**Background**

A drinks and food group runs its own palletizing lines, keeps its own fitters and pays for every repair. It needs a floor-standing palletizing robot arm that stacks crates, sacks and whole layers. Goods always hang from the gripper and must stay level. About 1,000 arms a year are planned across the group and similar operators.

**Goals**

- Payload 180 kg at the tool flange, plus 50 kg of equipment on the arm.
- Reach 3,195 mm, from the turning axis to the flange axis.
- At least 340 full-load pick-and-place cycles an hour.
- Working volume of at least 70 m³, with no dead sector round the machine.
- Repeatability within ±0.5 mm.
- A failed motor is changed on site within two hours, with no arm taken off.
- An axis that overruns at full speed and load spoils only a cheap part, changed on site.

**Constraints**

- Tool interface: pitch circle 125 mm, recess 80 H7 and dowel hole 10 H7 as in ISO 9409-1, but with twelve M12. Gripper lines pass through its middle, at least 50 mm clear.
- It stands on concrete or a pedestal up to 950 mm square, which is not flat.
- Arm and floor fixing together stay under 1,500 kg, for the plants' hoists.
- The existing cabinet has up to six servo amplifiers, 400 V and 25 A continuous each, and 24 V for brakes, sensors and gripper.
- Dusty halls, 5 to 45 °C, three shifts.
- Price without cabinet: at most €50,000.
- The maker has machining, turning, grinding, sheet-metal, welding, painting and assembly shops. Foundries, forges, moulders, gear makers and electronics firms supply it.

## Design

**What 180 kg at full reach asks**

1. **Load cases.** The payload weighs 1.77 kN. At full reach it hangs 2.865 m from the shoulder: 5.06 kN m. The 50 kg on the forearm adds 50 × 9.81 × 1.945 = 0.95. With the arm's own weight the shoulder holds an estimated 10 kN m. At the elbow the payload gives 1.77 × 1.52 = 2.7 kN m, the 50 kg 0.3, and the 61 kg wrist 0.9 at most: 3.9 together, before the forearm itself.

**Keeping the goods level**

2. **Five driven axes.** A1 turns the column, A2 is the shoulder, A3 the elbow, A5 keeps the flange facing down and A6 turns the goods. Parallel rods could replace A5's drive. But the forearm tilts from 66° up to 112° down, 178° in all, so a rod beside it would come within 1° of its dead points. A sixth axis for forearm roll has no job here, and another wrist-size drive of about 21 kg near the flange would cost A3 0.3 kN m.

3. **Lengths.** Shoulder offset 330, link arm 1,350, forearm 1,220, wrist 300 mm. With the link arm 5° from level, 330 + 1,350 cos 5° + 1,220 + 300 = 3,195 mm.

**Holding the arm up**

4. **Gas counterbalance.** Without help the A2 motor would have to hold 10,000 / (227 × 0.85) = 52 N m, 1.7 times the 31 N m that 25 A give at 1.23 N m/A. A hydropneumatic cylinder pulls with 29 to 33 kN on a pin 190 mm from A2. At full reach its lever is 174 mm, so it takes 33 × 0.174 = 5.7 kN m and leaves 4.3. A steel spring with so flat a curve (4 kN over 247 mm) would store about 34 kJ and, at 0.2 kJ/kg, weigh some 170 kg. The cylinder weighs about 35.

5. **Iron inboard, aluminium outboard.** Base, column and link arm are ductile iron, with general walls of 15 to 17 mm; the hoist limit allows it. Forearm and wrist are A356. An iron forearm of the same shape would weigh 2.6 times as much and take most of A3's remaining 0.5 kN m.

**Five axes from two motor sizes**

6. **Motors and ratios.** A1 to A3 share one 27 N m, 22 A motor; A5 and A6 share one of 9 N m. Two spare motors cover all five axes, which serves the price and the repair bill. Output is motor torque × ratio × 0.85, limited by the reducer.

| Axis | Ratio | Asked, kN m | Rated / peak, kN m |
|---|---|---|---|
| A1 | 189 | 3.4 RMS in the cycle (estimate) | 4.3 / 11.3 |
| A2 | 227 | 4.3 held at full reach, up to 5 elsewhere (estimate) | 5.2 / 13.5 |
| A3 | 220 | 3.9 plus forearm; 3.7 RMS (estimate) | 4.4 / 11.0 |
| A5 | 123 | 0.53 payload, up to 0.18 wrist | 0.94 / 2.4 |
| A6 | 87 | acceleration only | 0.6 / 1.5 |

7. **Cycloidal reducers.** At full reach 0.5 mm is half a minute of arc, too fine for ordinary planetary gearheads. The reducers' preloaded main bearings also serve as the joints' bearings. A2's unit is chosen for the counterbalance's pull as well as torque: 7 kN m, 44 kN radial, 15 kN m tilting. In hot halls its bearings fall short.

8. **Motors plug in from outside.** Each sits on a spigot with four screws and two plugs. On A2, A3 and A5 the motor's seat is cut through the gear room in the same set-up as the reducer's seat, because the pinion must run centrally between three crank gears.

**Cables that cross moving joints**

9. **Through the axes.** A1 and A6 have hollow reducers with an offset motor and a spur stage. Steel liners, 72 and 60 mm clear, keep oil from the lines. The harness crosses A2, A3 and A5 along their axes in loops, so it mainly twists. On A1, 185° over 0.62 m is 300° a metre; single fine-stranded cores keep everything in that bundle to 6 mm across or less.

**Running past the end**

10. **Crushable polyamide.** Cast dogs on A2, A3 and A5 meet screwed-on PA6 buffers 2° beyond the software range. The A2 buffer is 44 × 72 mm: at 64 J/cm³ its 98 cm³ take 6.2 kJ, against an estimated 5.6. A1 travels 370°, so a fixed dog cannot serve. A lug on the column drags a slider along a rod between pairs of polyamide rings.

**Standing on uneven concrete**

11. **Separate floor plate.** An 840 mm square steel plate is levelled on four screws, grouted and anchored with eight M20. The base stands on four milled seats with eight M24 bolts and two locating pins, so a replacement arm returns to the same place.

**Making 1,000 a year**

- Base, column, link arm, forearm and wrist housings: cored castings with 2° draft and generally 4 mm of stock on machined faces. Sand moulds suit this volume; welding hollow, curved arms would take far more labour.
- Tool flange: turned from 42CrMo4, then drilled and reamed in one set-up.
- Liners, balancer pins and buffers: turned; liners and pins are also ground.
- Brackets, junction box and panels: laser-cut sheet, bent where needed.
- Floor plate: sawn, drilled, seats milled.
- Bought: motors, reducers with their gears, counterbalance, seals, clamps, connectors and gauge cartridges.

**Assembly and service**

1. Fit the A1 stop to the base. Fit reducer and liner to the column, lower it on, and screw the carrier from inside the base. Bolt the base to its plate.
2. Fit the A2 reducer, then the link arm with its buffers.
3. Add the forearm with its A3 reducer, then the bench-built wrist.
4. Fit pinions to the motors and insert them.
5. Pin the counterbalance without oil pressure; fill it to 176 bar with the link arm upright.
6. Fit the cable brackets and the box that reads the motors' resolvers. Lay the bench-tested cable set into open clamps, fit the junction box, then close the clamps and the connector panel.
7. Fill the gears and zero each axis with its gauge cartridge.

For a motor change the arm is first held against moving either way, since the brake leaves with the motor and the counterbalance can outpull an empty arm. A2, A3 and A5 are also drained.

**Check against the brief**

- Payload 180 kg plus 50 kg: holding torques are still to be worked out for A2 and A3. A2 needs up to an estimated 5 of 5.2 kN m somewhere in its range, before cold or heat changes the counterbalance's pull; A3 has 0.5 left for the forearm. If short, they need larger drives. A5 has 0.94 − 0.71 = 0.23 kN m to spare, so the load's centre may hang at most 130 mm beyond the flange axis, which takes as much from A3. To be tested.
- Reach: met, 3,195 mm.
- Cycles: 9.4 s planned, or 383 an hour, leaving 1.2 s for gripping and releasing; to be tested.
- Working volume: estimated 77.9 m³, to be confirmed. No dead sector: met, A1 turns ±185°.
- Repeatability: to be tested. Thinned pinion teeth add up to 0.4 minutes of arc of play; all joints' play at the flange must be added up.
- Motor change: to be timed. The device that holds the arm isn't in the model yet. The harness arches over the A1 motor, so two clamps must be opened there.
- Overrun: to be tested on A1, A2, A3 and A5. A1's rings have little reserve, 10.9 kJ against 10.5, and warm or damp polyamide yields earlier: they and A2's buffer must grow. A spent A2 buffer pushes with 220 kN, five times its bearings' radial rating; whether they survive is to be worked out. A6 has no stop, so an overrun there can wind up the gripper's lines, and a torn line could drop the goods on someone: missed for that axis. Before release it needs a dragged stop with a crushable part, as A1 has; its room, its energy and the turning range it leaves are to be worked out.
- Tool interface: met; twelve M12 on 125 mm, recess 80 and dowel hole 10, both to be made H7, and 60 mm clear, where 50 are asked.
- Foundation: met in size; the plate is 840 mm square, of 950. The anchors' hold, 115 mm from such a pedestal's edge, is to be calculated.
- Mass: the budget is 1,017 kg for the arm and 172 for the plate, 1,189 together. The piece-by-piece estimate is higher, 1,324 kg. Both are under 1,500, with at least 176 kg left for A2's stronger reducer and what grows with it; to be weighed.
- Cabinet: met for continuous current; five amplifiers, 22 A at most. Peaks reach 70 / 1.23 = 57 A for under a second, which the amplifiers' short-time rating must allow: to be tested. The 8.4 A needed at 24 V is to be confirmed.
- Halls: the counterbalance reaches an estimated 253 bar at 55 °C, in vessels for 330, but then overloads the A2 bearings: missed in heat until A2 has its stronger reducer. Heat and dust are to be tested, and the life of reducers, bearings and cables in three shifts calculated.
- Price: not costed. Two motor sizes, sand castings, bought reducers and the missing roll axis serve it.

Weak spots: on a quick stroke, with the gas no warmer than when it was filled, the A2 bearings carry an estimated 39 of their 44 kN, and up to 14.9 of their 15 kN m when A1 accelerates at the same time: too close for an estimate, so A2's stronger reducer must cover it. The A1 cables twist as far as is usual for their kind. A2's level plug shows only the least oil level, so that gear is filled by measure. The counterbalance's gas vessels need periodic inspection.

Heat makes A2's case worse: a hot counterbalance, filled a tenth over its 176 bar, alone pulls with up to 47 kN, more than the A2 bearings are rated for, and an overloaded shoulder bearing could bring a load down on someone. Before release A2 needs a reducer of the same ratio with bearings stronger in both radial load and tilting, at more weight and cost and with column and link arm enlarged round it; a relief valve can't help, since the 253 bar of normal running in heat already pull with 42 kN and, with arm and load, put about 45 on the bearings. Acting 0.22 m outside their middle, that pull also tilts them with 9.2 kN m, and A1 adds up to 7: 16.2 of 15. The model still has the weaker A2 reducer, with the column and link arm sized for it, and still lacks the A6 stop, the larger buffers for A1 and A2, and the device that holds the arm.

design.py (build123d, millimetres) builds the pieces and their assembly, and ends with product, the parts list, where each made piece names the folder of its shop programs. Its other words: bodies: what moves as one, the first standing still; joins: how the copies of a body hold; joints: a tree, each at 0 in the pose drawn; stops: copies that meet at the end of a range; loops: pins that close a linkage; couples: gears, screws, belts and cables; followers: pushed along until they touch; order: each copy with the way it comes from, and how far; show: about six seconds of the product at work; stands: false if it is held, hung or bolted down; mounted: what a wall, door or bench holds; pushed: stays until it is moved on; carries: the load of its use; yearly: how many are made in a year; spec: the ratings, loads, sizes and flows of such a product; drives: what moves each axis; tools: tool points with their payload; harnesses: wires and cables with their ends, holds and runs, cut to length. Part 1 of 5:

FILE: design.py
"""Five-axis palletizing robot: 180 kg payload, 3,195 mm reach, hollow wrist, hydropneumatic counterbalance."""

import math
from collections import namedtuple
from functools import cache

from build123d import *


# ---------------------------------------------------------------- axes
A2_OFFSET, A2_HEIGHT = 330, 645
LINK_LENGTH, FOREARM_LENGTH = 1350, 1220
WRIST_OUT, WRIST_DROP = 300, 250
A2_POSE, A3_POSE = -135, 150  # A2 reads -90 upright, A3 reads 0 with the arm straight
A1_RANGE, A2_RANGE, A3_RANGE = (-185, 185), (-140, -5), (0, 155)
FOREARM_DIP = A2_POSE + A3_POSE
FOREARM_UP, FOREARM_DOWN = 66, 112  # how far A5 keeps the flange level, for a working volume of 77.9 m3
LINK_FACE = 135  # from the middle plane to the output faces of A2 and A3
TIP_FACE = -25  # the same for A5
PLATE, PLATE_THICK, PLATE_STOCK = 840, 30, 2  # the mounting plate that tops a pedestal or a foundation; the stock is milled off under the feet
DRAFT = 2


def polar(radius, angle, centre=(0, 0)):
    return (centre[0] + radius * math.cos(math.radians(angle)), centre[1] + radius * math.sin(math.radians(angle)))


def ring_of(diameter, count, first=0):
    return tuple(polar(diameter / 2, first + 360 * k / count) for k in range(count))


def corners(x, y, centre=(0, 0)):
    return tuple((centre[0] + i * x / 2, centre[1] + j * y / 2) for i, j in ((1, 1), (-1, 1), (-1, -1), (1, -1)))


def frame(origin, z, x=(1, 0, 0)):
    return Plane(origin, x_dir=x, z_dir=z).location


def up(z):
    return Pos(0, 0, z)


def down(z):
    return Pos(0, 0, z) * Rot(180, 0, 0)


def spun(angle):
    return Rot(0, 0, angle)


def radial(radius, angle, z):
    """On a drum about Z, facing outward, with X upward."""
    return frame((*polar(radius, angle), z), (*polar(1, angle), 0), (0, 0, 1))


NEAR, FAR = (0, -1, 0), (0, 1, 0)
# Base and column share a frame on A1, level with the soles. Both arms lie along their own X, with their own Z along the joint axes.
BASE = up(PLATE_THICK)
A5_PLANE = frame((0, 0, 0), FAR, (-1, 0, 0))  # X points forward
A2_PLANE = Pos(-A2_OFFSET, 0, A2_HEIGHT) * A5_PLANE
LINK = BASE * A2_PLANE * spun(-A2_POSE)
FOREARM = LINK * Pos(LINK_LENGTH, 0) * spun(-A3_POSE)
WRIST = Pos((FOREARM * Pos(FOREARM_LENGTH, 0)).position)

# ---------------------------------------------------------------- sculpted bodies
# A row: x along the body, y0 to y1 across, z0 to z1 along the mould's pull, then for the lower and the upper half
# how full the corners are (0.55 an ellipse, 1 nearly square) and how steeply the faces fall from a crease.
HOOD_ROWS = (  # the column's shoulder, from the foot ring upward
    (362, -205, 150, -196, 70, 0.60, 0.80, 0, 0),
    (385, -268, 178, -218, 80, 0.70, 0.90, 0, 0),
    (418, -340, 172, -232, 84, 0.78, 0.95, 0, 0),
    (460, -414, 154, -244, 86, 0.86, 1.00, 0, 0),
    (510, -471, 124, -254, 86, 0.92, 1.00, 0, 0),
    (575, -506, 68, -260, 86, 0.95, 1.00, 0, 0),
    (645, -517, -2, -258, 86, 0.97, 1.00, 0, 0),
    (720, -501, -88, -250, 86, 0.97, 1.00, 0, 0),
    (776, -462, -162, -242, 86, 0.97, 1.00, 0, 0),
    (810, -415, -222, -232, 84, 0.95, 1.00, 0, 0),
    (826, -372, -270, -205, 78, 0.90, 0.95, 0, 0),
    (831, -340, -305, -150, 60, 0.80, 0.90, 0, 0))
TAIL_ROWS = (  # the column's arm for the counterbalance; z is toward the viewer
    (-110, 440, 680, -108, 120, 1.0, 1.0, 0, 0),
    (-20, 436, 680, -124, 150, 1.0, 1.0, 0, 0),
    (155, 456, 671, -136, 160, 1.0, 1.0, 0, 0),
    (294, 485, 662, -160, 146, 1.0, 1.0, 0, 0),
    (380, 506, 656, -192, 122, 1.0, 1.0, 0, 0),
    (458, 527, 651, -212, 98, 1.0, 1.0, 0, 0))
DECK_ROWS = (  # from the foot ring up into the tail, under the A1 motor
    (380, -60, 205, -120, 110, 0.70, 0.70, 0, 0),
    (420, -60, 232, -136, 120, 0.85, 0.90, 0, 0),
    (455, -60, 256, -142, 124, 1.00, 1.00, 0, 0),
    (510, -60, 280, -136, 118, 1.00, 1.00, 0, 0))
LEDGE_ROWS = (  # the sloping ledge over the foot ring, on the near side
    (360, -84, 158, -222, 40, 0.88, 0.80, 0, 0),
    (370, -92, 168, -243, 40, 0.92, 0.80, 0, 0),
    (388, -92, 168, -243, 40, 0.92, 0.80, 0, 0),
    (424, -76, 146, -212, 40, 0.80, 0.80, 0, 0))
LINK_ROWS = (
    (0, -196, 196, 143, 268, 0.95, 0.80, 0.00, 0.00),
    (110, -197, 168, 145, 312, 0.95, 0.80, 0.02, 0.02),
    (240, -188, 132, 152, 342, 0.95, 0.82, 0.08, 0.08),
    (400, -173, 125, 159, 352, 0.95, 0.85, 0.12, 0.12),
    (570, -157, 125, 162, 352, 0.95, 0.85, 0.12, 0.12),
    (760, -136, 125, 162, 345, 0.95, 0.85, 0.12, 0.12),
    (950, -121, 125, 159, 328, 0.95, 0.85, 0.12, 0.12),
    (1100, -122, 128, 152, 306, 0.95, 0.85, 0.08, 0.08),
    (1230, -137, 139, 145, 280, 0.95, 0.88, 0.02, 0.02),
    (1350, -148, 148, 143, 252, 0.95, 0.90, 0.00, 0.00))
FOREARM_ROWS = (
    (-152, -22, 14, -120, 62, 0.80, 0.90, 0.00, 0.00),
    (-143, -54, 46, -168, 78, 0.90, 0.95, 0.00, 0.00),
    (-120, -95, 92, -190, 84, 0.95, 1.00, 0.00, 0.00),
    (-80, -130, 146, -198, 85, 0.97, 1.00, 0.00, 0.00),
    (-40, -147, 188, -200, 85, 0.97, 1.00, 0.00, 0.00),
    (10, -152, 202, -200, 85, 0.97, 1.00, 0.00, 0.00),
    (100, -128, 201, -196, 85, 0.92, 1.00, 0.00, 0.00),
    (180, -93, 198, -180, 87, 0.82, 0.92, 0.00, 0.00),
    (300, -61, 195, -152, 90, 0.72, 0.85, 0.00, 0.00),
    (430, -50, 193, -132, 95, 0.70, 0.80, 0.04, 0.04),
    (560, -45, 192, -120, 100, 0.72, 0.80, 0.12, 0.12),
    (690, -48, 187, -112, 104, 0.78, 0.80, 0.26, 0.20),
    (820, -59, 178, -106, 106, 0.85, 0.80, 0.36, 0.24),
    (960, -80, 157, -98, 106, 0.88, 0.82, 0.36, 0.22),
    (1100, -101, 131, -88, 102, 0.88, 0.88, 0.32, 0.10),
    (1220, -106, 106, -76, 96, 0.88, 0.92, 0.20, 0.00))
LINK_PARTING, FOREARM_PARTING = 200, 10
COLUMN_WALL, LINK_WALL, FOREARM_WALL = 16, 15, 12


def section(row, parting):
    """Four arcs that lean in from the parting by the draft and meet in a crease above and below."""
    x, y0, y1, z0, z1, full0, full1, roof0, roof1 = row
    middle, half, arcs = (y0 + y1) / 2, (y1 - y0) / 2, []
    for way, z, full, roof, rising in ((1, z1, full1, roof1, 1), (-1, z1, full1, roof1, -1),
                                       (-1, z0, full0, roof0, 1), (1, z0, full0, roof0, -1)):
        lean = min(math.tan(math.radians(DRAFT)) * abs(z - parting), half / 2)
        side, crown = Vector(x, middle + way * half, parting), Vector(x, middle, z)
        corner = Vector(x, middle + way * (half - lean), z - math.copysign(roof * half, z - parting))
        arcs.append(Edge.make_bezier(*[side, side + (corner - side) * full, crown + (corner - crown) * full, crown][::rising]))
    return Wire(arcs)


def round_end(row, way, parting):
    """Rows that close a body at this row, round about the joint's axis."""
    x, y0, y1, z0, z1, *shape = row
    middle, radius, rows = (y0 + y1) / 2, (y1 - y0) / 2, []
    for angle in (15, 30, 45, 58, 70, 78, 84):
        half, along = polar(radius, angle)
        high = (1 - (along / radius) ** 5) ** 0.2
        rows.append((x + way * along, middle - half, middle + half, parting + (z0 - parting) * high, parting + (z1 - parting) * high, *shape))
    return tuple(rows[::way])


def inset(rows, wall):
    """The rows of the room inside a wall of even thickness."""
    inner = []
    for k, row in enumerate(rows):
        a, b = rows[max(k - 1, 0)], rows[min(k + 1, len(rows) - 1)]
        steps = [wall * math.hypot(1, (b[i] - a[i]) / (b[0] - a[0])) * (1 if i % 2 else -1) for i in range(1, 5)]
        inner.append((row[0], *(v + step for v, step in zip(row[1:5], steps)), *row[5:]))
    return tuple(inner)


def evened(rows, count):
    """Rows at even steps, on curves that pass through the given ones and never overshoot them."""
    steps = [math.hypot(b[0] - a[0], max(abs(v - u) for u, v in zip(a[1:5], b[1:5]))) for a, b in zip(rows, rows[1:])]
    rates = [[(v - u) / h for u, v in zip(a, b)] for a, b, h in zip(rows, rows[1:], steps)]
    slopes = [rates[0], *([2 * p * q / (p + q) if p * q > 0 else 0 for p, q in zip(a, b)] for a, b in zip(rates, rates[1:])), rates[-1]]
    for i in range(count):
        s, k = i * sum(steps) / (count - 1), 0
        while k < len(steps) - 1 and s > steps[k]:
            s, k = s - steps[k], k + 1
        t, h = s / steps[k], steps[k]
        yield [(1 + 2 * t) * (1 - t) ** 2 * a + t * (1 - t) ** 2 * h * p + t * t * (3 - 2 * t) * b + t * t * (t - 1) * h * q
               for a, b, p, q in zip(rows[k], rows[k + 1], slopes[k], slopes[k + 1])]


@cache
def sculpted(rows, parting, count=24):
    return Solid.make_loft([section(row, parting) for row in evened(rows, count)])


def turned(*profile):
    """A solid of revolution about Z through (radius, z) or (radius, z, corner radius)."""
    with BuildPart(mode=Mode.PRIVATE) as part:
        revolve(Plane.XZ * outline(*profile), Axis.Z)
    return part.part


def outline(*points):
    """A face through (x, y) or (x, y, corner radius)."""
    with BuildSketch(mode=Mode.PRIVATE) as sketch:
        flat = [p[:2] for p in points]
        area = sum(a[0] * b[1] - b[0] * a[1] for a, b in zip(flat, flat[1:] + flat[:1]))
        Polygon(*(flat if area > 0 else flat[::-1]), align=None)
        for x, y, *radius in points:
            if radius:
                fillet(sketch.vertices().sort_by_distance((x, y, 0))[0], radius[0])
    return sketch.sketch


def block(points, z0, z1, edge=0, taper=DRAFT):
    """An outline drawn from z0 to z1 with draft, its far edges rounded."""
    with BuildPart(mode=Mode.PRIVATE) as part:
        extrude(up(z0) * outline(*points), abs(z1 - z0), taper=taper)
        if edge:
            fillet(part.faces().sort_by(Axis.Z)[-1].edges(), edge)
        if z1 < z0:
            mirror(about=Plane.XY.offset(z0), mode=Mode.REPLACE)
    return part.part


def boss(radius, z0, z1, edge=3):
    """A round boss with draft that has this radius at z1."""
    return turned((0, z0), (radius + abs(z1 - z0) * math.tan(math.radians(DRAFT)), z0), (radius, z1, edge), (0, z1))


def rounded_box(x, y, radius, centre=(0, 0)):
    return tuple((*p, radius) for p in corners(x, y, centre))


# ---------------------------------------------------------------- machined features
STOCK = 4  # left on a cast face that is machined
LEAD = 1  # chamfer at the mouth of a seat
BORED_PLAY, MILLED_PLAY = 0.04, 0.1  # off the diameter of what goes into a seat: bored to 100 across, milled above
CENTRING_PLAY = 0.02  # the same for the ground spigots of motors and reducer cases, which centre the pinions; their seats are H7
REAM_OFF = 0.03  # a dowel's hole is reamed so much under size where it grips, and over where it slips
PITCH = {3: 0.5, 4: 0.7, 5: 0.8, 6: 1, 8: 1.25, 10: 1.5, 12: 1.75, 16: 2, 24: 3}
CLEARANCE = {3: 3.4, 5: 5.5, 6: 6.6, 8: 9, 10: 11, 12: 13.5, 16: 17.5, 24: 26}
HEAD = {3: (5.5, 2.5), 5: (8.5, 4), 6: (10, 5), 8: (13, 6), 10: (16, 8), 12: (18, 10), 16: (24, 14)}  # ISO 4762: across, key
SPOT = {6: 12, 8: 15, 10: 22, 12: 20, 16: 26}
WASHER = {10: (10.5, 20, 2), 12: (13, 24, 2.5), 24: (25, 44, 4)}  # ISO 7089, 300 HV
DRILL_POINT = 0.3  # of the diameter, at 118 degrees

# Each feature lies in a frame whose Z points out of the metal, toward the tool.
Seat = namedtuple("Seat", "name at d floor top inner fit", defaults=(0, False))
Pad = namedtuple("Pad", "name at length width top radius", defaults=(STOCK, 12))
Notch = namedtuple("Notch", "name at length depth", defaults=(2,))  # a right-angled V along X
Mouth = namedtuple("Mouth", "name at d top", defaults=(0,))  # the lead-in of a seat that was cut from its other end
Holes = namedtuple("Holes", "name at points d depth kind size pitch thread", defaults=("drill", 0, 0, 0))


def spigot(d):
    return d - (BORED_PLAY if d <= 100 else MILLED_PLAY)


def tapped(name, at, points, size, thread, depth=None, pitch=None):
    pitch = pitch or PITCH[size]
    return Holes(name, at, points, size - pitch, depth or thread + 3 * pitch, "tap", size, pitch, thread)


def spotted(name, at, points, d, height):
    """Spot faces or counterbores whose floors lie in the frame."""
    return Holes(name, at * up(height), points, d, height, "spot")


def cutters(feature):
    """What a feature takes away."""
    f = feature
    if isinstance(f, Pad):
        return [f.at * block(rounded_box(f.length, f.width, f.radius), 0, f.top + 1, taper=0)]
    if isinstance(f, Notch):
        return [f.at * Plane.YZ.location * block(((0, -f.depth), (f.depth + 1, 1), (-f.depth - 1, 1)), -f.length / 2, f.length / 2, taper=0)]
    r = f.d / 2
    if isinstance(f, Mouth):
        return [f.at * turned((0, -2 * LEAD), (r - LEAD, -2 * LEAD), (r + LEAD, 0), (0, 0))]
    if isinstance(f, Seat):
        rim = ((r, f.top - LEAD), (r + LEAD + 0.5, f.top + 0.5)) if f.fit else ((r, f.top + 0.5),)
        return [f.at * turned((f.inner / 2, f.floor), (r, f.floor), *rim, (f.inner / 2, f.top + 0.5))]
    tip = 0 if f.kind in ("spot", "bore") else DRILL_POINT * f.d
    mouth = ((r, -f.thread), (f.size / 2, -f.thread), (f.size / 2, 0)) if f.kind == "tap" else ((r, 0),)
    hole = turned((0, -f.depth - tip), (r, -f.depth), *mouth, (0, 0))
    return [f.at * Pos(*point) * hole for point in f.points]


def machine(*features):
    for feature in features:
        add(cutters(feature), mode=Mode.SUBTRACT)


def threads(*features):
    """The tapped holes of a piece, as the parts list gives them."""
    return [{"male": False, "d": f.size, "pitch": f.pitch, "from": spot(f.at, *p), "to": spot(f.at, *p, -f.thread)}
            for f in features if isinstance(f, Holes) and f.kind == "tap" for p in f.points]


def spot(at, x=0, y=0, z=0):
    return [round(v, 3) for v in (at * Pos(x, y, z)).position]


def way(at, x=0, y=0, z=1):
    return [round(v, 6) for v in (at * Pos(x, y, z)).position - at.position]


def over(holes, height=0):
    """A place above each hole."""
    return [holes.at * Pos(*point, height) for point in holes.points]


def tube(bore, outside, z0, z1):
    return turned((bore / 2, z0), (outside / 2, z0), (outside / 2, z1), (bore / 2, z1))


# ---------------------------------------------------------------- servo motors, bought
# Z runs from the flange's face to the rear. spline: root, tip and length of an ISO 14 spline with six keys.
# seal: outside and width of the DIN 3760 lip seal in the spigot, which keeps the gear oil from bearings, winding and brake
# The windings give 1.23 and 1.15 N m/A, so their back EMF is 325 V at most at the axes' top speeds, of the amplifiers' 400.
Motor = namedtuple("Motor", "name square corner length flange pcd screw spigot spigot_length cord shaft seal spline "
                            "centre_screw wall sockets_at plug torque peak grams")
Plug = namedtuple("Plug", "name d length socket amps section")  # the last two: what its power contacts take
M23, M17 = Plug("M23", 27, 64, 30, 30, 6), Plug("M17", 21, 52, 24, 14, 1)
MAIN_MOTOR = Motor("AC servo motor 186 mm, 400 V, 27 N m and 22 A at standstill, 4500 rpm, 24 V brake, resolver, oil-tight drive end",
                   186, 121, 305, 10, 215, 12, 130, 10, 3, 35, (47, 7), (23, 28, 28), 8, 38, (222, 254), M23, 27, 70, 28000)
WRIST_MOTOR = Motor("AC servo motor 126 mm, 400 V, 9 N m and 7.8 A at standstill, 4800 rpm, 24 V brake, resolver, oil-tight drive end",
                    126, 79, 215, 12, 135, 10, 80, 8, 2, 25, (35, 7), (16, 20, 20), 5, 34, (150, 176), M17, 9, 23, 9800)
SOCKET_RISE, SOCKET_APART = 20, 36
LIP_PRESS = 0.6  # how far a shaft widens the lip of its seal, a side


def shoulder(motor):
    """How far before the flange the pinion bears on the shaft."""
    return motor.spigot_length + 2


def motor_stations(motor):
    """Where the stator, the rear bearing, the brake and the resolver begin, and where the jacket ends."""
    return [round(motor.length * share) for share in (0.13, 0.63, 0.72, 0.88, 0.90)]


def spline_outline(motor, play=0):
    root, tip, _ = motor.spline
    half, points = round(tip / 4.6) / 2 + play, []
    for k in range(6):
        for radius, side in ((root / 2 + play, -1), (tip / 2 + play, -1), (tip / 2 + play, 1), (root / 2 + play, 1)):
            points.append(polar(radius, 60 * k + side * math.degrees(math.asin(half / radius))))
    return tuple(points)


def motor_bolts(motor):
    return ring_of(motor.pcd, 4, 45)


def shaft_thread(motor):
    return tapped("centre screw", down(-shoulder(motor) - motor.spline[2]), ((0, 0),), motor.centre_screw, 2.8 * motor.centre_screw)


@cache
def make_motor_housing(motor):
    stator, bearing, brake, resolver, end = motor_stations(motor)
    half, seat, cap, pilot = motor.square / 2, motor.shaft, round(motor.square * 0.3), (motor.spigot - CENTRING_PLAY) / 2
    with BuildPart() as housing:
        with BuildSketch():
            Rectangle(motor.square, motor.square)
            Circle(motor.corner, mode=Mode.INTERSECT)
        extrude(amount=motor.flange)
        for z0, z1, less in ((motor.flange, stator, 0), (stator, bearing, 3), (bearing, end - 8, 0)):
            with BuildSketch(Plane.XY.offset(z0)):
                Rectangle(motor.square - 2 * less, motor.square - 2 * less)
                Circle(motor.pcd / 2 + 4 - less, mode=Mode.INTERSECT)
                with Locations(*motor_bolts(motor)):  # flutes that let a driver reach the screws
                    Circle(HEAD[motor.screw][0] / 2 + 4, mode=Mode.SUBTRACT)
            extrude(amount=z1 - z0)
        add(turned((0, end - 8), (half - 10, end - 8), (half - 12, end + 2, 5), (cap + 2, end + 4), (cap, motor.length, 9), (0, motor.length)))
        add(turned((0, -motor.spigot_length), (pilot - 0.7, -motor.spigot_length), (pilot, 1 - motor.spigot_length), (pilot, 0), (0, 0)))
        groove = -motor.spigot_length / 2
        add(tube(o_ring_bore(motor), motor.spigot + 1, groove - 0.7 * motor.cord, groove + 0.7 * motor.cord), mode=Mode.SUBTRACT)
        add(tube(0, motor.seal[0], -motor.spigot_length, motor.seal[1] - motor.spigot_length), mode=Mode.SUBTRACT)
        room = half - 12
        add(turned((0, -20), (seat / 2 + 0.05, -20), (seat / 2 + 0.05, 4), (seat, 4), (seat, stator - 10), (room, stator - 10),
                   (room, bearing), (seat, bearing), (seat, bearing + 14), (seat / 2 + 2, bearing + 14), (seat / 2 + 2, brake),
                   (room - 8, brake), (room - 8, resolver - 8), (cap - 10, resolver - 8), (cap - 10, motor.length - 5),
                   (0, motor.length - 5)), mode=Mode.SUBTRACT)
        machine(Holes("screws", up(motor.flange), motor_bolts(motor), CLEARANCE[motor.screw], motor.flange))
    return housing.part


@cache
def make_motor_stator(motor):
    start, end = motor_stations(motor)[:2]
    outer, inner = motor.square / 2 - 12, motor.square / 4 + 1
    with BuildPart() as stator:  # the stack, with the winding's heads at both ends
        add(turned((inner, start + 10), (inner + 3, start + 10), (inner + 3, start - 6, 5), (outer - 3, start - 6, 5),
                   (outer - 3, start + 10), (outer, start + 10), (outer, end - 20), (outer - 3, end - 20),
                   (outer - 3, end - 4, 5), (inner + 3, end - 4, 5), (inner + 3, end - 20), (inner, end - 20)))
    return stator.part


@cache
def make_motor_rotor(motor):
    start, end = motor_stations(motor)[:2]
    journal, magnets = motor.shaft / 2 - 0.02, motor.square / 4
    with BuildPart() as rotor:
        add(turned((0, -shoulder(motor)), (journal, -shoulder(motor)), (journal, 18.05), (journal + 3, 18.05), (journal + 3, start + 10),
                   (magnets, start + 10), (magnets, end - 20), (journal + 3, end - 20), (journal + 3, end - 0.05),
                   (journal, end - 0.05), (journal, motor.length - 8), (0, motor.length - 8)))
        extrude(up(-shoulder(motor)) * outline(*spline_outline(motor, -0.02)), -motor.spline[2])
        machine(shaft_thread(motor))
    return rotor.part


@cache
def make_motor_brake(motor):
    start, end = motor_stations(motor)[2:4]
    outer, inner = motor.square / 2 - 20, motor.shaft / 2 + 0.5
    with BuildPart() as brake:  # magnet body, armature, lining and pressure plate
        add(turned((inner, start), (outer, start), (outer, end - 22), (outer - 6, end - 22), (outer - 6, end - 21), (outer - 1, end - 21),
                   (outer - 1, end - 17), (outer - 8, end - 17), (outer - 8, end - 13), (outer - 1, end - 13), (outer - 1, end - 9), (inner, end - 9)))
    return brake.part


@cache
def make_motor_resolver(motor):
    with BuildPart() as resolver:
        add(tube(motor.shaft + 1, 2 * round(motor.square * 0.3) - 20, motor_stations(motor)[3] - 4, motor.length - 9))
    return resolver.part


@cache
def make_motor_socket(plug):
    """Angled socket that can be turned on its foot; the mouth faces +X."""
    with BuildPart() as socket:
        add(tube(0, plug.d - 1, 0, 4))
        add(turned((0, 4), (plug.d / 2 - 2, 4), (plug.d / 2 - 2, SOCKET_RISE + plug.d / 2 - 1, 6), (0, SOCKET_RISE + plug.d / 2 - 1)))
        add(up(SOCKET_RISE) * Rot(0, 90, 0) * tube(0, plug.d - 6, 0, plug.socket))
    return socket.part


@cache
def make_plug(plug):
    """Z runs from the socket's mouth to the cable; the coupling ring reaches over the socket."""
    r = plug.d / 2
    with BuildPart() as part:
        add(turned((0, 0), (r - 3, 0), (r - 3, -9), (r, -9, 1), (r, 12, 1), (r - 2, 12), (r - 2, plug.length - 14), (r - 0.5, plug.length - 14),
                   (r - 0.5, plug.length - 4), (r - 4, plug.length), (0, plug.length)))
    return part.part


def socket_places(motor, angle):
    """Power and resolver socket on the motor's +X side, turned by the angle from facing the flange."""
    return [frame((motor.square / 2, side * SOCKET_APART / 2, z), (1, 0, 0), (0, 0, -1)) * spun(angle)
            for side, z in zip((1, -1), motor.sockets_at)]


def plug_place(socket, plug):
    return socket * Pos(plug.socket, 0, SOCKET_RISE) * Rot(0, 90, 0)


def o_ring_bore(motor):
    return motor.spigot - 2 * motor.cord + 1


@cache
def make_o_ring(bore, cord):
    with BuildPart() as ring:
        Torus((bore + cord) / 2, cord / 2)
    return ring.part


@cache
def make_unit_bearing(bore, outside, width):
    """A rolling bearing inside a bought unit; both rings and the track between them are one solid"""
    r0, r1 = bore / 2, outside / 2
    a, b = r0 + (r1 - r0) * 0.3, r1 - (r1 - r0) * 0.3
    with BuildPart() as bearing:
        add(turned((r0, 0), (a, 0), (a, width / 4), (b, width / 4), (b, 0), (r1, 0), (r1, width), (b, width),
                   (b, width * 0.75), (a, width * 0.75), (a, width), (r0, width)))
    return bearing.part


@cache
def make_inner_ring(bore, outside, width):
    with BuildPart() as ring:
        add(tube(bore, bore + (outside - bore) * 0.35, 0, width))
        add(tube(bore + 1, outside - (outside - bore) * 0.25 - 0.06, width * 0.25 + 0.03, width * 0.75 - 0.03))  # the balls
    return ring.part


@cache
def make_outer_ring(bore, outside, width):
    with BuildPart() as ring:
        add(tube(outside - (outside - bore) * 0.35, outside, 0, width))
        add(tube(bore, outside - (outside - bore) * 0.25, width * 0.25, width * 0.75), mode=Mode.SUBTRACT)
    return ring.part


@cache
def make_shaft_seal(bore, outside, width):
    """DIN 3760 lip seal; its open side faces the oil at +Z."""
    r, room = bore / 2 - LIP_PRESS, (outside - bore) / 2 + LIP_PRESS
    shape = ((0.93, 0), (1, 0.1), (1, 0.9), (0.93, 1), (0.72, 1), (0.72, 0.28), (0.32, 0.28), (0.36, 0.95), (0.23, 0.95),
             (0, 0.76), (0, 0.68), (0.2, 0.28), (0.22, 0))
    with BuildPart() as seal:
        add(turned(*[(r + a * room, b * width) for a, b in shape]))
    return seal.part


# ---------------------------------------------------------------- cycloidal reducers, bought
# Z runs from the carrier's output face toward the motor.
# flange: outside, from, to; case_screws and carrier_screws: pitch circle, count, size, and the step in a group of the carrier's;
# gears: module, teeth of the sun and of each crank, width; pins: count, pitch radius, radius, eccentricity;
# grams: case, carrier, disc, crankshaft, main bearing; torque: rated, in N m, and 2.5 times that to speed up.
Reducer = namedtuple("Reducer", "name d length flange case_screws carrier carrier_screws bore gears pins grams torque")
A1_GEAR = Reducer("hollow cycloidal reducer 448, 39 to 1, 6 kN m", 376, 125, (448, 23, 45), (424, 18, 12),
                  320, (280, 18, 16, 14), 80, (2, 66, 45, 16), (56, 168, 4.5, 2), (23000, 50000, 8400, 1600, 2700), 6000)
# On a quick stroke to full reach the counterbalance, the arm and the load put 39 kN on A2's main bearings and tilt them with 7.9 kN m;
# A1 adds up to 7. An emergency stop at full reach makes it 17, of the 30 that the unit bears for a moment.
A2_GEAR = Reducer("cycloidal reducer 378, 227 to 1, 7 kN m, tilting moment 15 kN m, radial load 44 kN", 325, 135, (378, 23, 45),
                  (353, 24, 12), 270, (220, 18, 16, 15), 0, (2, 17, 64, 16), (60, 144, 3.5, 1.6), (18500, 40000, 6900, 3000, 2500), 7000)
A3_GEAR = Reducer("cycloidal reducer 295, 220 to 1, 4.4 kN m", 248, 100, (295, 23, 45), (272, 16, 12),
                  210, (180, 18, 12, 15), 0, (2, 17, 49, 16), (76, 110, 2, 0.9), (8500, 18000, 2900, 1350, 900), 4400)
A5_GEAR = Reducer("cycloidal reducer 205, 123 to 1, 1.2 kN m", 170, 66, (205, 18, 32), (188, 12, 8),
                  144, (120, 12, 10, 22), 0, (1.25, 17, 52, 12), (40, 75, 2.5, 1.2), (2700, 5700, 800, 430, 220), 1200)
A6_GEAR = Reducer("hollow cycloidal reducer 205, 20 to 1, 0.6 kN m", 175, 56, (205, 29, 43), (190, 12, 8),
                  148, (125, 9, 8, 30), 65, (1.25, 64, 29, 10), (42, 78, 2.5, 1.2), (2300, 3700, 720, 160, 150), 600)
CASE_START, PILOT_DEPTH, DOWEL = 8, 5, 10
DIAMOND_SHANK = 8  # of the pin that clocks a carrier
CASE_CORD, CORD_IN = 3, 6.5  # the O-ring on a case's spigot, and how far in it lies
LINER_STEP, LINER_SEAT = 4, 18  # a hollow carrier's seat for the liner: so much wider than the liner's tube, and so deep
DRAIN_ANGLE = 150
Stack = namedtuple("Stack", "seat seal bearing disc discs_from discs_to crank journal cam")


def stack(gear):
    """Sizes inside a reducer, in proportion to its outside."""
    module, sun, planet, _ = gear.gears
    start, disc, seal = round(gear.length * 0.36), round(gear.length * 0.17), round(gear.length * 0.08)
    return Stack(round(gear.d * 0.94), seal, start - CASE_START - seal - 2, disc, start, start + 2 * disc + 2,
                 module * (sun + planet) / 2, round(gear.length * 0.11), round(gear.length * 0.18))


def groove_floor(seat, cord):
    """The bore of an O-ring that this seat squeezes by a sixth."""
    return seat - cord * 5 / 3


def cycloid_ratio(gear):
    return 1 + gear.pins[0] * gear.gears[2] / gear.gears[1]


def case_bolts(gear):
    pcd, count, _ = gear.case_screws
    return ring_of(pcd, count, 0 if gear is A1_GEAR else 180 / count)


def carrier_bolts(gear):
    pcd, count, _, step = gear.carrier_screws
    return tuple(polar(pcd / 2, group + step * (k - (count / 3 - 1) / 2)) for group in (60, 180, 300) for k in range(count // 3))


def carrier_dowel(gear):
    return (polar(gear.carrier_screws[0] / 2 - 2.2 * gear.carrier_screws[2] + 4, 130 if gear is A6_GEAR else 180),)


def carrier_threads(gear):
    size = gear.carrier_screws[2]
    return tapped("output", down(0), carrier_bolts(gear), size, 1.75 * size, 2 * size)


def drain_port(gear):
    """The upright reducers drain through the rim of their flange."""
    outside, z0, z1 = gear.flange
    return tapped("drain", radial(outside / 2 - 1, DRAIN_ANGLE, (z0 + z1) / 2), ((0, 0),), 10, 10, (outside - stack(gear).seat) / 2 + 6, 1)


@cache
def make_reducer_case(gear):
    s, (outside, z0, z1), (count, pitch_radius, pin, _) = stack(gear), gear.flange, gear.pins
    r = (gear.d - CENTRING_PLAY) / 2
    with BuildPart() as case:
        add(turned((s.seat / 2, CASE_START), (r - 1, CASE_START), (r - 1, z0), (outside / 2, z0), (outside / 2, z1), (r, z1),
                   (r, gear.length - 1), (r - 1, gear.length), (s.seat / 2, gear.length), (s.seat / 2, s.discs_to),
                   (pitch_radius + 0.3, s.discs_to), (pitch_radius + 0.3, s.discs_from), (s.seat / 2, s.discs_from)))
        with BuildSketch(Plane.XY.offset(s.discs_from)):
            with PolarLocations(pitch_radius, count):
                Circle(pin)
        extrude(amount=s.discs_to - s.discs_from)
        add(up(z1 + CORD_IN) * tube(groove_floor(gear.d, CASE_CORD), gear.d, -0.7 * CASE_CORD, 0.7 * CASE_CORD), mode=Mode.SUBTRACT)
        machine(Holes("screws", up(z1), case_bolts(gear), CLEARANCE[gear.case_screws[2]], z1 - z0))
        if gear.bore:
            machine(spotted("drain", drain_port(gear).at, ((0, 0),), 16, 2), drain_port(gear))
            # a groove behind the lower main bearing joins the disc room, the room over the seal and the drain
            floor, roof, back = s.discs_from - s.bearing - 1, s.discs_from + 5, s.seat / 2 + s.seal / 2
            groove = ((s.seat / 2 - 1, floor), (back, floor), (back, roof), (pitch_radius - pin, roof), (pitch_radius - pin, s.discs_from - 1))
            add(spun(DRAIN_ANGLE) * Plane.XZ.location * block(groove, -s.seal / 2, s.seal / 2, taper=0), mode=Mode.SUBTRACT)
    return case.part


def pillar_outline(gear, play=0):
    s = stack(gear)
    inner, outer = max(gear.bore / 2 + 9, s.crank * 0.55) - play, gear.pins[1] * 0.86 + play
    return outline((inner, -inner * 0.3 - play * 1.3, 3), (outer * 0.9, -outer * 0.42 - play / 2, 3), (outer, 0, outer / 2),
                   (outer * 0.9, outer * 0.42 + play / 2, 3), (inner, inner * 0.3 + play * 1.3, 3))


@cache
def make_reducer_carrier(gear):
    s, r = stack(gear), spigot(gear.carrier) / 2
    with BuildPart() as carrier:
        add(turned((gear.bore / 2, 0), (r - 1, 0), (r, 1), (r, s.discs_from), (gear.bore / 2, s.discs_from)))
        add(tube(gear.bore or gear.gears[0] * 22, 2 * r, s.discs_to, gear.length))
        for angle in (60, 180, 300):
            extrude(up(s.discs_from) * spun(angle) * pillar_outline(gear), s.discs_to - s.discs_from)
        machine(spotted("cranks", up(s.discs_from / 2), ring_of(2 * s.crank, 3), 2 * s.journal, gear.length), carrier_threads(gear),
                Holes("dowel", down(0), carrier_dowel(gear), DOWEL + 0.04, 13, "bore"))
        if gear.bore:
            bore, outside, width = STAGES[gear].bearing
            add(tube(0, outside, gear.length - width, gear.length), mode=Mode.SUBTRACT)
            add(tube(0, (bore + outside) / 2, gear.length - width - 1, gear.length), mode=Mode.SUBTRACT)
            seat, passage = (gear.bore + LINER_STEP) / 2, gear.bore / 2 + 0.5
            add(turned((0, 0), (seat + 0.7, 0), (seat, 2), (seat, LINER_SEAT), (passage, LINER_SEAT + 1), (passage, gear.length), (0, gear.length)),
                mode=Mode.SUBTRACT)
    return carrier.part


@cache
def make_cycloid_disc(gear, side):
    """One lobe fewer than the ring has pins; the second disc (side -1) runs half a turn after the first."""
    s, (count, radius, pin, throw) = stack(gear), gear.pins
    points, steps = [], 6 * (count - 1)
    for k in range(steps):
        t = 360 * k / steps
        centre = Vector(polar(radius, t)) - Vector(polar(side * throw, count * t))
        normal = (Vector(polar(radius, t)) - Vector(polar(side * throw * count, count * t))).normalized()
        points.append(centre - normal * (pin + 0.2))
    with BuildPart() as disc:
        with BuildSketch():
            add(Face(Wire([Edge.make_three_point_arc(points[k - 1], points[k], points[k + 1]) if k % 6 == 0 else
                           Edge.make_three_point_arc(points[k - 2], points[k], points[k + 2]) for k in range(0, steps, 3)])))
            Circle(max(gear.bore / 2 + throw + 1, s.crank * 0.3), mode=Mode.SUBTRACT)
            with PolarLocations(s.crank, 3):
                Circle(s.cam, mode=Mode.SUBTRACT)
            add([spun(angle) * pillar_outline(gear, throw + 1.5) for angle in (60, 180, 300)], mode=Mode.SUBTRACT)
        extrude(amount=s.disc)
    return disc.part


# A pinion's teeth are thinned, so that it runs free 0.12 off the middle of its three crank gears (0.075 on A5), where seats and spigots
# let it stray 0.09 (0.07). That adds 0.4 minutes of arc at most to the play of a joint.
BACKLASH, PINION_BACKLASH = 0.02, 0.09  # of the module


@cache
def teeth_outline(module, teeth, backlash=BACKLASH):
    """Involute teeth at 20 degrees, the first on +X."""
    pitch, alpha = module * teeth / 2, math.radians(20)
    base, root, tip = pitch * math.cos(alpha), pitch - 1.25 * module, pitch + module

    def half(radius):
        angle = math.acos(min(base / radius, 1))
        return math.degrees((math.pi / 2 - backlash) / teeth + math.tan(alpha) - alpha - math.tan(angle) + angle)

    start, edges = max(base, root), []
    for k in range(teeth):
        at = 360 * k / teeth
        for side in (-1, 1):
            edges.append(Edge.make_three_point_arc(*[polar(r, at + side * half(r)) for r in (start, (start + tip) / 2, tip)]))
            if start > root:
                edges.append(Edge.make_line(polar(root, at + side * half(root)), polar(start, at + side * half(root))))
        edges.append(Edge.make_three_point_arc(*[polar(tip, at + side * half(tip)) for side in (-1, 0, 1)]))
        edges.append(Edge.make_line(polar(root, at + half(root)), polar(root, at + 360 / teeth - half(root))))
    face = Face(Wire(edges))
    return face if face.normal_at().Z > 0 else -face


@cache
def make_crankshaft(gear):
    """With its taper and needle bearings, which are drawn as part of it"""
    s, (module, _, teeth, width) = stack(gear), gear.gears
    with BuildPart() as crank:
        add(tube(0, 2 * s.journal - 0.06, s.discs_from / 2 + 0.05, gear.length + 2))
        for side, z in ((1, s.discs_from + 0.05), (-1, s.discs_from + s.disc + 1)):
            add(Pos(side * gear.pins[3], 0) * tube(0, 2 * s.cam - 0.06, z, z + s.disc + 0.95))
        extrude(up(gear.length + 2) * teeth_outline(module, teeth), width)
    return crank.part


# ---------------------------------------------------------------- pinions, centre gears and liners
# Pinions and centre gears are the input and centre gears that the reducers' maker sells with them: case-hardened, their flanks ground.
Pinion = namedtuple("Pinion", "motor module teeth width nose hub screw")  # nose: from the motor's flange; hub: across, long
A1_PINION = Pinion(MAIN_MOTOR, 2, 24, 26, 104, (42, 40), 80)
A2_PINION = Pinion(MAIN_MOTOR, 2, 17, 18, 74, (42, 40), 50)
A3_PINION = Pinion(MAIN_MOTOR, 2, 17, 18, 94, (42, 40), 70)
A5_PINION = Pinion(WRIST_MOTOR, 1.25, 17, 14, 68, (30, 32), 50)
A6_PINION = Pinion(WRIST_MOTOR, 1.25, 31, 14, 68, (30, 28), 50)
# The spur stage before a hollow reducer. wheel: teeth, from, to; bearing: bore, outside, width; all along the reducer's Z.
# lower: the lower bearing's join. The bearings are pressed onto the centre gear on the bench, with the anvil under its wheel. Only A6's
# lower one is shut in under the crank gears: its journal slides in by hand, with oil-proof anaerobic retaining compound against creep.
# angle, facing: where the motor stands round the axis, and how it is turned. A6's shows the forearm a flat, and stays clear of it
# while the wrist's buffer is crushed.
Stage = namedtuple("Stage", "pinion wheel bearing bore angle liner facing lower")
STAGES = {A1_GEAR: Stage(A1_PINION, (116, 167, 189), (100, 125, 13), 84, 0, 72, -90, "press"),
          A6_GEAR: Stage(A6_PINION, (134, 85, 97), (75, 95, 10), 67, -68, 60, 15, "glue")}
JOURNAL_OVER = {"press": 0.03, "glue": -0.03}  # a journal's diameter against its bearing's bore
SEAL_ROOM, SEAL_WIDTH = 10, 10
COLLAR_WIDTH, COLLAR = 7, 3
END_FLOAT = 0.3  # over the upper bearing of a centre gear, and under the collar of a liner
LINER_TIGHT, LINER_LAND = 0.08, 9  # the press fit next to the collar, and its length
LINER_CORD, LINER_CORD_AT = 1.5, 12.5
LINER_GROOVE = (LINER_CORD_AT - 1.1, LINER_CORD_AT + 1.1)
CHIP_ROOM = 3  # the relief behind a spline


def motor_height(gear, pinion):
    """From the output face to the motor's flange, so that the pinion lies level with what it drives."""
    z0, z1 = STAGES[gear].wheel[1:] if gear.bore else (gear.length + 2, gear.length + 2 + gear.gears[3])
    return (z0 + z1 - pinion.width) / 2 + pinion.nose


def motor_place(gear, pinion):
    if not gear.bore:
        return up(motor_height(gear, pinion))
    stage = STAGES[gear]
    return spun(stage.angle) * Pos(pinion.module * (stage.wheel[0] + pinion.teeth) / 2, 0, motor_height(gear, pinion)) * spun(stage.facing)


def upper_bearing(gear):
    return STAGES[gear].wheel[2] + 3


def seal_top(gear):
    return upper_bearing(gear) + STAGES[gear].bearing[2] + 1 + SEAL_WIDTH


def pinion_profiles(pinion):
    """Outside and inside, from the hub's end to the nose."""
    motor, (hub, hub_length) = pinion.motor, pinion.hub
    length, tip = pinion.nose - shoulder(motor), pinion.module * (pinion.teeth + 2) / 2
    neck = min(math.floor(tip - 2.25 * pinion.module - 0.3), hub / 2)
    waist = ((hub / 2, hub_length), (neck, hub_length, 2)) if neck < hub / 2 else ()
    root, crest, depth = motor.spline[0] / 2, motor.spline[1] / 2 + 0.5, motor.spline[2] + 1
    hole = CLEARANCE[motor.centre_screw] / 2
    return (((hub / 2 - 1, 0), (hub / 2, 1), *waist, (neck, length - pinion.width), (tip, length - pinion.width),
             (tip, length - 1), (tip - 1, length)),
            ((root + 0.5, 0), (root, 0.5), (root, depth), (crest, depth), (crest, depth + CHIP_ROOM, 1.5), (hole, depth + CHIP_ROOM), (hole, length)))


def cut_teeth(module, teeth, z0, z1, backlash=BACKLASH):
    with BuildPart(mode=Mode.PRIVATE) as gaps:
        add(tube(0, module * (teeth + 2) + 2, z0, z1))
        extrude(up(z0) * teeth_outline(module, teeth, backlash), z1 - z0, mode=Mode.SUBTRACT)
    add(gaps.part, mode=Mode.SUBTRACT)


@cache
def make_pinion(pinion):
    outside, inside = pinion_profiles(pinion)
    length = outside[-1][1]
    with BuildPart() as part:
        add(turned(*outside, *inside[::-1]))
        cut_teeth(pinion.module, pinion.teeth, length - pinion.width, length, PINION_BACKLASH)
        extrude(outline(*spline_outline(pinion.motor)), pinion.motor.spline[2] + 2, mode=Mode.SUBTRACT)
    return part.part


def sun_span(gear):
    return gear.length + 1.5, gear.length + 2.5 + gear.gears[3]


def centre_gear_profile(gear):
    """From the lower journal over the sun and the wheel to the upper journal."""
    stage, (module, sun, _, _) = STAGES[gear], gear.gears
    (teeth, z2, z3), (bore, _, width), (z0, z1) = stage.wheel, stage.bearing, sun_span(gear)
    lower, journal = ((bore + JOURNAL_OVER[join]) / 2 for join in (stage.lower, "press"))
    small, large = module * (sun + 2) / 2, stage.pinion.module * (teeth + 2) / 2
    neck, top = small - 2.25 * module - 0.2, upper_bearing(gear)
    collar = min(journal + 3, neck)
    return ((lower - 0.5, gear.length - width), (lower, gear.length - width + 0.5), (lower, gear.length), (collar, gear.length),
            (collar, z0), (small, z0), (small, z1), (neck, z1), (neck, z2), (large, z2), (large, z3), (journal + 3, z3),
            (journal + 3, top), (journal, top), (journal, top + width - 0.5), (journal - 0.5, top + width))


@cache
def make_centre_gear(gear):
    stage, profile = STAGES[gear], centre_gear_profile(gear)
    with BuildPart() as part:
        add(turned((stage.bore / 2, profile[0][1]), *profile, (stage.bore / 2, profile[-1][1])))
        cut_teeth(*gear.gears[:2], *sun_span(gear))
        cut_teeth(stage.pinion.module, *stage.wheel)
    return part.part


def liner_profile(gear):
    """Collar, press fit, the O-ring's land, and the tube with its taper for the lip seal."""
    r, seat, top = spigot(gear.bore) / 2, (gear.bore + LINER_STEP) / 2, seal_top(gear) + 8
    tight, easy = seat + LINER_TIGHT / 2, seat - 0.1
    return ((r + COLLAR_WIDTH, -COLLAR), (r + COLLAR_WIDTH, 0), (tight, 0), (tight, LINER_LAND - 0.5), (easy, LINER_LAND),
            (easy, LINER_SEAT - 2), (r, LINER_SEAT - 1), (r, top - 3), (r - 1, top))


def liner_mouths(gear):
    """Both ends of the bore are flared, so that the cables meet no edge; each from its end inward."""
    inner, (outer, top) = STAGES[gear].liner / 2, liner_profile(gear)[-1]
    flare = outer - inner - 0.5
    return [((inner + flare, z), (inner + flare / 3, z + inward * flare), (inner, z + inward * 3 * flare)) for z, inward in ((top, -1), (-COLLAR, 1))]


@cache
def make_liner(gear):
    """Keeps the oil from the cables; it is pressed into the carrier up to its collar, and turns with it."""
    upper, lower = liner_mouths(gear)
    with BuildPart() as liner:
        add(turned(*liner_profile(gear), *upper, *lower[::-1]))
        add(tube(groove_floor(gear.bore + LINER_STEP, LINER_CORD), gear.bore + LINER_STEP, *LINER_GROOVE), mode=Mode.SUBTRACT)
    return liner.part


# ---------------------------------------------------------------- what every joint asks of its castings
MOTOR_SEAT = 17  # its length, where it lies on the reducer's axis


def seat_depth(gear):
    return 3 * gear.case_screws[2]


def chamber(gear, pinion, passage=20):
    """The cored room for a reducer, from its seat to the motor, or to the liner's seal and by a passage beyond."""
    r, face = gear.d / 2, gear.flange[2]
    seat = ((0, face - 2 * STOCK), (r - STOCK, face - 2 * STOCK), (r - STOCK, face + seat_depth(gear) - 7), (r + 2, face + seat_depth(gear)))
    if gear.bore:
        roof, hub = upper_bearing(gear) + 4, STAGES[gear].bearing[1] / 2 - STOCK
        return turned(*seat, (r + 2, roof, 6), (hub, roof), (hub, roof + 3), (gear.bore / 2 - 1, roof + 3),
                      (gear.bore / 2 - 1, seal_top(gear) + passage), (0, seal_top(gear) + passage))
    top, neck = motor_height(gear, pinion), pinion.motor.spigot / 2 - STOCK
    return turned(*seat, (r + 2, top - pinion.motor.wall, 6), (neck + 13, top - pinion.motor.wall, 4), (neck + 12, top - MOTOR_SEAT, 3),
                  (neck, top - MOTOR_SEAT), (neck, top + 2 * STOCK), (0, top + 2 * STOCK))


def case_screws(gear, at, thread=None):
    size = gear.case_screws[2]
    return tapped("reducer screws", at * down(gear.flange[2]), case_bolts(gear), size, thread or 1.75 * size + 5)


def case_seats(gear, at, across):
    face = at * down(gear.flange[2])
    seats = [Seat("reducer face", face, across, 0, STOCK, gear.d - 20), Seat("reducer seat", face, gear.d, -seat_depth(gear), 0, gear.d - 12, True)]
    if gear.bore:
        (_, outside, width), z = STAGES[gear].bearing, upper_bearing(gear)
        seats += [Seat("bearing seat", at * down(z), outside, -width - END_FLOAT, -4, gear.bore - 6, True),
                  Seat("seal seat", at * down(z + width + END_FLOAT), gear.bore + 2 * SEAL_ROOM, END_FLOAT - SEAL_WIDTH - 1, 0, gear.bore - 6, True),
                  Seat("liner passage", at * down(seal_top(gear)), gear.bore + 4, -16, 0, gear.bore - 6)]
    return seats


def motor_screws(motor, at):
    return tapped("motor screws", at, motor_bolts(motor), motor.screw, motor.screw + 14)


def motor_bore(motor, at):
    return Seat("motor seat", at, motor.spigot, -motor.spigot_length - 3, 0, motor.spigot - 12, True)


def through_bore(motor, at):
    """The motor's seat, cut through the gear room in one set-up with the reducer's."""
    return Seat("motor seat", at * down(-MOTOR_SEAT), motor.spigot, -MOTOR_SEAT - STOCK - 1, 0, motor.spigot - 12, True)


def motor_mouth(motor, at):
    return Mouth("motor seat", at, motor.spigot)


def carrier_boss(gear, root):
    """The cast boss under a carrier, from z = root up, and its hollow middle."""
    r, inner = gear.carrier / 2, gear.carrier_screws[0] / 2 - 2.2 * gear.carrier_screws[2] - 6
    middle = ((0, STOCK),) if gear.bore else ((0, -3), (inner - 4, -3), (inner, STOCK))
    return (boss(r + 10, root, PILOT_DEPTH + 3),
            turned(*middle, (r - 6, STOCK), (r - STOCK, PILOT_DEPTH + 4), (0, PILOT_DEPTH + 4)))

def carrier_seats(gear, at, wall):
    pcd, _, size, _ = gear.carrier_screws
    inner = gear.bore - 16 if gear.bore else pcd - 4.4 * size - 22
    return [Seat("carrier rim", at, gear.carrier + 24, PILOT_DEPTH, PILOT_DEPTH + 3, gear.carrier - 16),
            Seat("carrier seat", at, gear.carrier, 0, PILOT_DEPTH, inner, True),
            Holes("carrier screws", at, carrier_bolts(gear), CLEARANCE[size], wall + STOCK + 1),
            Holes("carrier dowel", at, carrier_dowel(gear), DIAMOND_SHANK - REAM_OFF, 13, "ream")]


def carrier_spots(gear, at, wall):
    return spotted("carrier screw heads", at * down(-wall), carrier_bolts(gear), SPOT[gear.carrier_screws[2]], STOCK + 4)


def dish(radius, floor, top):
    """The hollow that holds a carrier's screws and the cable bracket."""
    return turned((0, floor), (radius, floor, 8), (radius + (top - floor) * math.tan(math.radians(5)), top), (0, top))


def oil_port(at, points, size, depth):
    return tapped("oil plugs", at, points, size, 15 if size == 18 else 10, depth, 1.5 if size == 18 else 1)


def plug_seat(port, height):
    return spotted("oil plug", port.at, port.points, 26, height)


# An end stop is a cast dog on each link. One of the two carries a screwed-on buffer, which bears the drive's peak torque
# unharmed, is crushed by a crash while the dogs hold, and is then changed.
Buffer = namedtuple("Buffer", "d length screw")
ARM_BUFFER, ELBOW_BUFFER, WRIST_BUFFER = Buffer(44, 72, 8), Buffer(38, 64, 8), Buffer(28, 40, 6)
BUFFER_SLEEVE, BUFFER_FLOOR = 10, 9.8
Stop = namedtuple("Stop", "radius level buffer face")  # the buffer's middle, from the joint's axis and along it; the width of the dogs
A2_STOP, STRAIGHT_STOP, FOLD_STOP = (Stop(radius, 117, size, 44) for radius, size in ((219, ARM_BUFFER), (179, ELBOW_BUFFER), (290, ELBOW_BUFFER)))
A5_STOP = Stop(123, -39, WRIST_BUFFER, 28)
CRUSH = 0.55  # of its length, when a buffer is spent
OVERRUN = 2  # degrees from the end of the controller's range to the buffer


def dog(stop, parting, angles, root, behind, clear_from=None, seats=(False, False)):
    """Fills the arc between two angles, less a buffer's length at each seat, from the radius root outward.
    behind: where it ends on the parting's other side; clear_from: the level from which it keeps clear of the reducer."""
    half, slope = stop.face / 2, math.tan(math.radians(DRAFT))
    top, lean = stop.level + math.copysign(half - 1, stop.level - parting), abs(stop.level - parting) * slope
    outer, sweep = stop.radius + half + lean + 1, angles[1] - angles[0]
    first, last = ([(*spot(spun(angle), r, hand * (lean - stop.buffer.length * seat))[:2], lean + 3) for r in (root, outer)]
                   for angle, hand, seat in zip(angles, (-1, 1), seats))
    crown = [polar(outer + 12, angles[0] + sweep * k / 6) for k in (1, 3, 5)] if sweep > 90 else []
    if all(seats) and not crown:  # a gable, so that both buffers have metal straight behind them
        crown = [(*polar(outer / math.cos(math.radians(sweep / 2)), angles[0] + sweep / 2), 30)]
    if seats == (True, False):  # a shoulder that does the same for one
        crown = [(*spot(spun(angles[0]), outer, stop.buffer.length + 30)[:2], 24)]
    points = (*first, *crown, *last[::-1])
    with BuildPart(mode=Mode.PRIVATE) as part:
        add([block(points, parting, z, 1.5) for z in (top, behind) if z != parting])
        if clear_from is not None:
            inner, end = stop.radius - half - 1, top + math.copysign(1, top - parting)
            add(spun(angles[0] - 90) * turned((0, clear_from), (inner, clear_from), (inner + abs(end - clear_from) * slope, end), (0, end)),
                mode=Mode.SUBTRACT)
    return part.part


def gusset(stop, parting, angles, barrel, level, spread):
    """Runs a dog out into its barrel on both sides, up to the level, under the buffer's way."""
    outer = stop.radius + stop.face / 2
    return block(((*polar(barrel, angles[0] - spread[0]), 8), (*polar(outer, angles[0] - 2), 8), (*polar(outer, angles[1] + 2), 8),
                  (*polar(barrel, angles[1] + spread[1]), 8)), parting, level, 2)


def toe(stop, angle, levels, length):
    """A wedge in the root of a dog's face that looks anticlockwise."""
    half, (z0, z1) = stop.face / 2, levels
    rows = ((-4, z0, -half, half - 1), (length, z0, -half, half - length), (-4, z1, 2 - half, half - 3))
    return spun(angle) * ConvexPolyhedron([(stop.radius + x, y, z) for y, z, *ends in rows for x in ends], mode=Mode.PRIVATE)


def buffer_screw(stop, parting, angle, hand):
    """In the seat of a buffer whose face lies on this radius and looks this way round; the seat leans by the draft."""
    tilt = 90 - math.copysign(DRAFT, stop.level - parting)
    seat = spun(angle) * Pos(stop.radius, -hand * stop.buffer.length, stop.level) * Rot(-hand * tilt, 0, 0)
    return tapped("buffer screw", seat, ((0, 0),), stop.buffer.screw, 18)


def moved(at, feature):
    return feature._replace(at=at * feature.at)


# An axis is mastered where the feeler of its gauge cartridge drops into the notch on the other link:
# A1 at -45, A2 at -135, A3 at 140, A5 with the forearm level, and A6 at 0 degrees.
CARTRIDGE, CARTRIDGE_THREAD, CARTRIDGE_REACH = 12, 14, 56  # its fine thread, how long that is, and the way from its collar to the land round the notch


def cartridge_hole(at, depth, thread=CARTRIDGE_THREAD + 3):
    """It goes right through."""
    return tapped("gauge cartridge", at, ((0, 0),), CARTRIDGE, thread, depth, 1)


def cartridge_seat(at, height):
    return spotted("cartridge seat", at, ((0, 0),), 26, height)


def mastering_notch(at, land, stock=STOCK):
    """The frame lies on the milled land, with X along the joint's radius."""
    return [Seat("notch land", at, land, 0, stock), Notch("mastering notch", at, min(land, 56))]


def earth_screws(at, *points):
    return tapped("earth screws", at, points, 6, 11.5, 13.5)


def gate_flat(gate, width, floor, top):
    """Where a runner was cut off; the frame lies on the parting, with X along the runner."""
    return Pad("flat at the gate", gate * Pos(19, 0, floor), 40, width + 30, top - floor)


BRACKET_HOLES = ((-20, 0), (20, 0))
CLAMP_SIZE, CLAMP_SCREWS, CLAMP_GRIP = (71, 58, 30), 52, 51  # DIN 3015-1, group 5
CLAMP_HOLES = ((-CLAMP_SCREWS / 2, 0), (CLAMP_SCREWS / 2, 0))


def bracket_screws(at):
    return tapped("bracket screws", at, BRACKET_HOLES, 6, 9.8, 11.5)


def bracket_seat(at):
    return [Seat("bracket seat", at, 106, 0, STOCK), bracket_screws(at)]


# ---------------------------------------------------------------- base
FOOTPRINT, FOOT_WIDTH, FOOT_HEIGHT, NECK = 754, 236, 32, 390
BASE_PARTING, BASE_DECK = 5, 28
A1_AT = up(205)
SNOUT_END, SNOUT_WIDTH, SNOUT_TOP = 282, 256, 206
STOP_RADIUS, STOP_HEIGHT, STOP_ROD, STOP_HOLE = 253, 224, 20, 20.25  # the rod of the dragged A1 stop
STOP_EAR, STOP_WAY = 28, 34  # from the rod's middle up to the top of its two ears, and down to the slider's way
STOP_SPAN, STOP_ROD_LENGTH = 462, 600  # the first is the room between the ears
STOP_SET_SCREWS = tapped("set screws", Pos(STOP_RADIUS, 0, STOP_HEIGHT + STOP_EAR), ring_of(STOP_ROD_LENGTH - 32, 2, 90), 8, 21)
FLOOR_BOLTS = corners(670, 220) + corners(220, 670)
FLOOR_PIN, FLOOR_PIN_SEAT, FLOOR_PIN_HEIGHT, FLOOR_PINS = 20, 14, 27, ((0, 345), (0, -345))
BOX_FACE = frame((SNOUT_END, 0, 118), (1, 0, 0), FAR)
BOX_SCREWS = tapped("junction box screws", BOX_FACE, corners(224, 60, (0, 12)), 8, 16)
BASE_EARTH = earth_screws(BOX_FACE, (45, 62))
A1_FEELER = 256  # the radius at which A1 is mastered
BASE_NOTCH = spun(135) * Pos(A1_FEELER, 0, 246)
BASE_GATE = Pos(-FOOTPRINT / 2, 0, BASE_PARTING) * spun(180)
BASE_BELOW = [*[Pad("foot", spun(90 * k) * Pos(FOOTPRINT / 2 - 48, 0) * down(0), 100, FOOT_WIDTH + 84) for k in range(4)],
              Holes("locating pins", down(0), FLOOR_PINS, FLOOR_PIN + REAM_OFF, 42, "ream"), carrier_spots(A1_GEAR, A1_AT, BASE_DECK)]
BASE_ABOVE = [*carrier_seats(A1_GEAR, A1_AT, BASE_DECK),
              Seat("liner collar", A1_AT, A1_GEAR.bore + 2 * COLLAR_WIDTH + 4, -COLLAR - END_FLOAT, 0, A1_GEAR.bore - 16),
              Pad("stop way", Pos(STOP_RADIUS, 0, STOP_HEIGHT - STOP_WAY), 84, STOP_SPAN, STOP_WAY + STOP_EAR, 10), STOP_SET_SCREWS,
              spotted("floor washers", up(FOOT_HEIGHT), FLOOR_BOLTS, 50, 8),
              Holes("floor bolts", up(FOOT_HEIGHT), FLOOR_BOLTS, CLEARANCE[24], FOOT_HEIGHT + 0.1, "spot"),
              *mastering_notch(BASE_NOTCH, 32), gate_flat(BASE_GATE, 60, -1, 28)]
BASE_DRILLED = [BOX_SCREWS, BASE_EARTH, *[Holes("stop rod", frame((STOP_RADIUS, side * (STOP_ROD_LENGTH / 2 + 3), STOP_HEIGHT), (0, side, 0)),
                                                ((0, 0),), STOP_HOLE, 76) for side in (1, -1)]]
# The plate is levelled on four screws until its four seats lie in one plane within 0.1, grouted, and held by eight M20
PLATE_TOP = BASE * up(PLATE_STOCK)
PLATE_ANCHORS = Holes("anchors", PLATE_TOP, corners(720, 410) + corners(410, 720), 22, PLATE_THICK + PLATE_STOCK + 1)
PLATE_LEVELLING = tapped("levelling screws", PLATE_TOP, corners(640, 640), 16, PLATE_THICK + PLATE_STOCK + 5)
PLATE_SEATS = [Pad("seat for a foot", BASE * spun(90 * k) * Pos(FOOTPRINT / 2 - 24, 0), 168, FOOT_WIDTH + 124, PLATE_STOCK, 32) for k in range(4)]
PLATE_HOLES = [tapped("floor bolts", BASE, FLOOR_BOLTS, 24, PLATE_THICK + 7),
               Holes("locating pins", BASE, FLOOR_PINS, FLOOR_PIN, FLOOR_PIN_SEAT, "ream"),
               tapped("pin screws", BASE * up(-FLOOR_PIN_SEAT), FLOOR_PINS, 8, PLATE_THICK - FLOOR_PIN_SEAT + 4)]


def make_mounting_plate():
    with BuildPart() as plate:
        with BuildSketch():
            Rectangle(PLATE, PLATE)
        extrude(amount=PLATE_THICK + PLATE_STOCK)
        machine(PLATE_ANCHORS, PLATE_LEVELLING, *PLATE_SEATS, *PLATE_HOLES)
    return plate.part


def buttress(wall=0):
    """The dome that carries the neck out onto a foot."""
    return turned((0, BASE_PARTING - wall), (132 - wall, BASE_PARTING - wall), (100 - wall, 112 - wall, 70 - wall),
                  (40, 172 - 1.3 * wall, 40), (0, 172 - 1.3 * wall))


@cache
def base_outside():
    half, side = FOOTPRINT / 2, FOOT_WIDTH / 2
    quarter = ((half, -side, 22), (half, side, 22), (215, 215, 150))
    star = tuple((*spot(spun(90 * k), x, y)[:2], r) for k in range(4) for x, y, r in quarter)
    sole = ((half - 6, 2 - side, 18), (half - 6, side - 2, 18), (half - 90, side + 46, 18), (half - 90, -side - 46, 18))
    with BuildPart() as base:
        add(block(star, BASE_PARTING, FOOT_HEIGHT + 3, 5))
        add(turned((0, 20), (275, 20), (275, FOOT_HEIGHT), (NECK / 2 + 5, FOOT_HEIGHT + 12, 45), (NECK / 2, SNOUT_TOP - 2, 8), (0, SNOUT_TOP - 2)))
        for k in range(4):
            add(spun(90 * k) * block(sole, BASE_PARTING, -STOCK))
            add(spun(90 * k + 45) * block(rounded_box(100, 40, 17, (224, 0)), 20, SNOUT_TOP, 3))
        for angle in (90, 180, 270):
            add(spun(angle) * Pos(172, 0) * spun(180) * buttress())
        add(block(rounded_box(170, SNOUT_WIDTH + 10, 14, (SNOUT_END + 8 - 85, 0)), 20, SNOUT_TOP, 3, 1.5))
        add(block(rounded_box(58, STOP_SPAN + 30, 10, (STOP_RADIUS, 0)), BASE_PARTING, STOP_HEIGHT - STOP_WAY + STOCK, 2, 1.5))
        for side in (1, -1):  # the stop's ears rise from the foot
            add(block(rounded_box(72, 88, 12, (STOP_RADIUS, side * (STOP_SPAN / 2 + 33))), BASE_PARTING, STOP_HEIGHT + STOP_EAR, 2, 1.5))
        add(BASE_NOTCH * boss(12, 22 - BASE_NOTCH.position.Z, STOCK))
        raised, hollow = carrier_boss(A1_GEAR, -10)
        add(A1_AT * raised)
        add(A1_AT * hollow, mode=Mode.SUBTRACT)
    return base.part
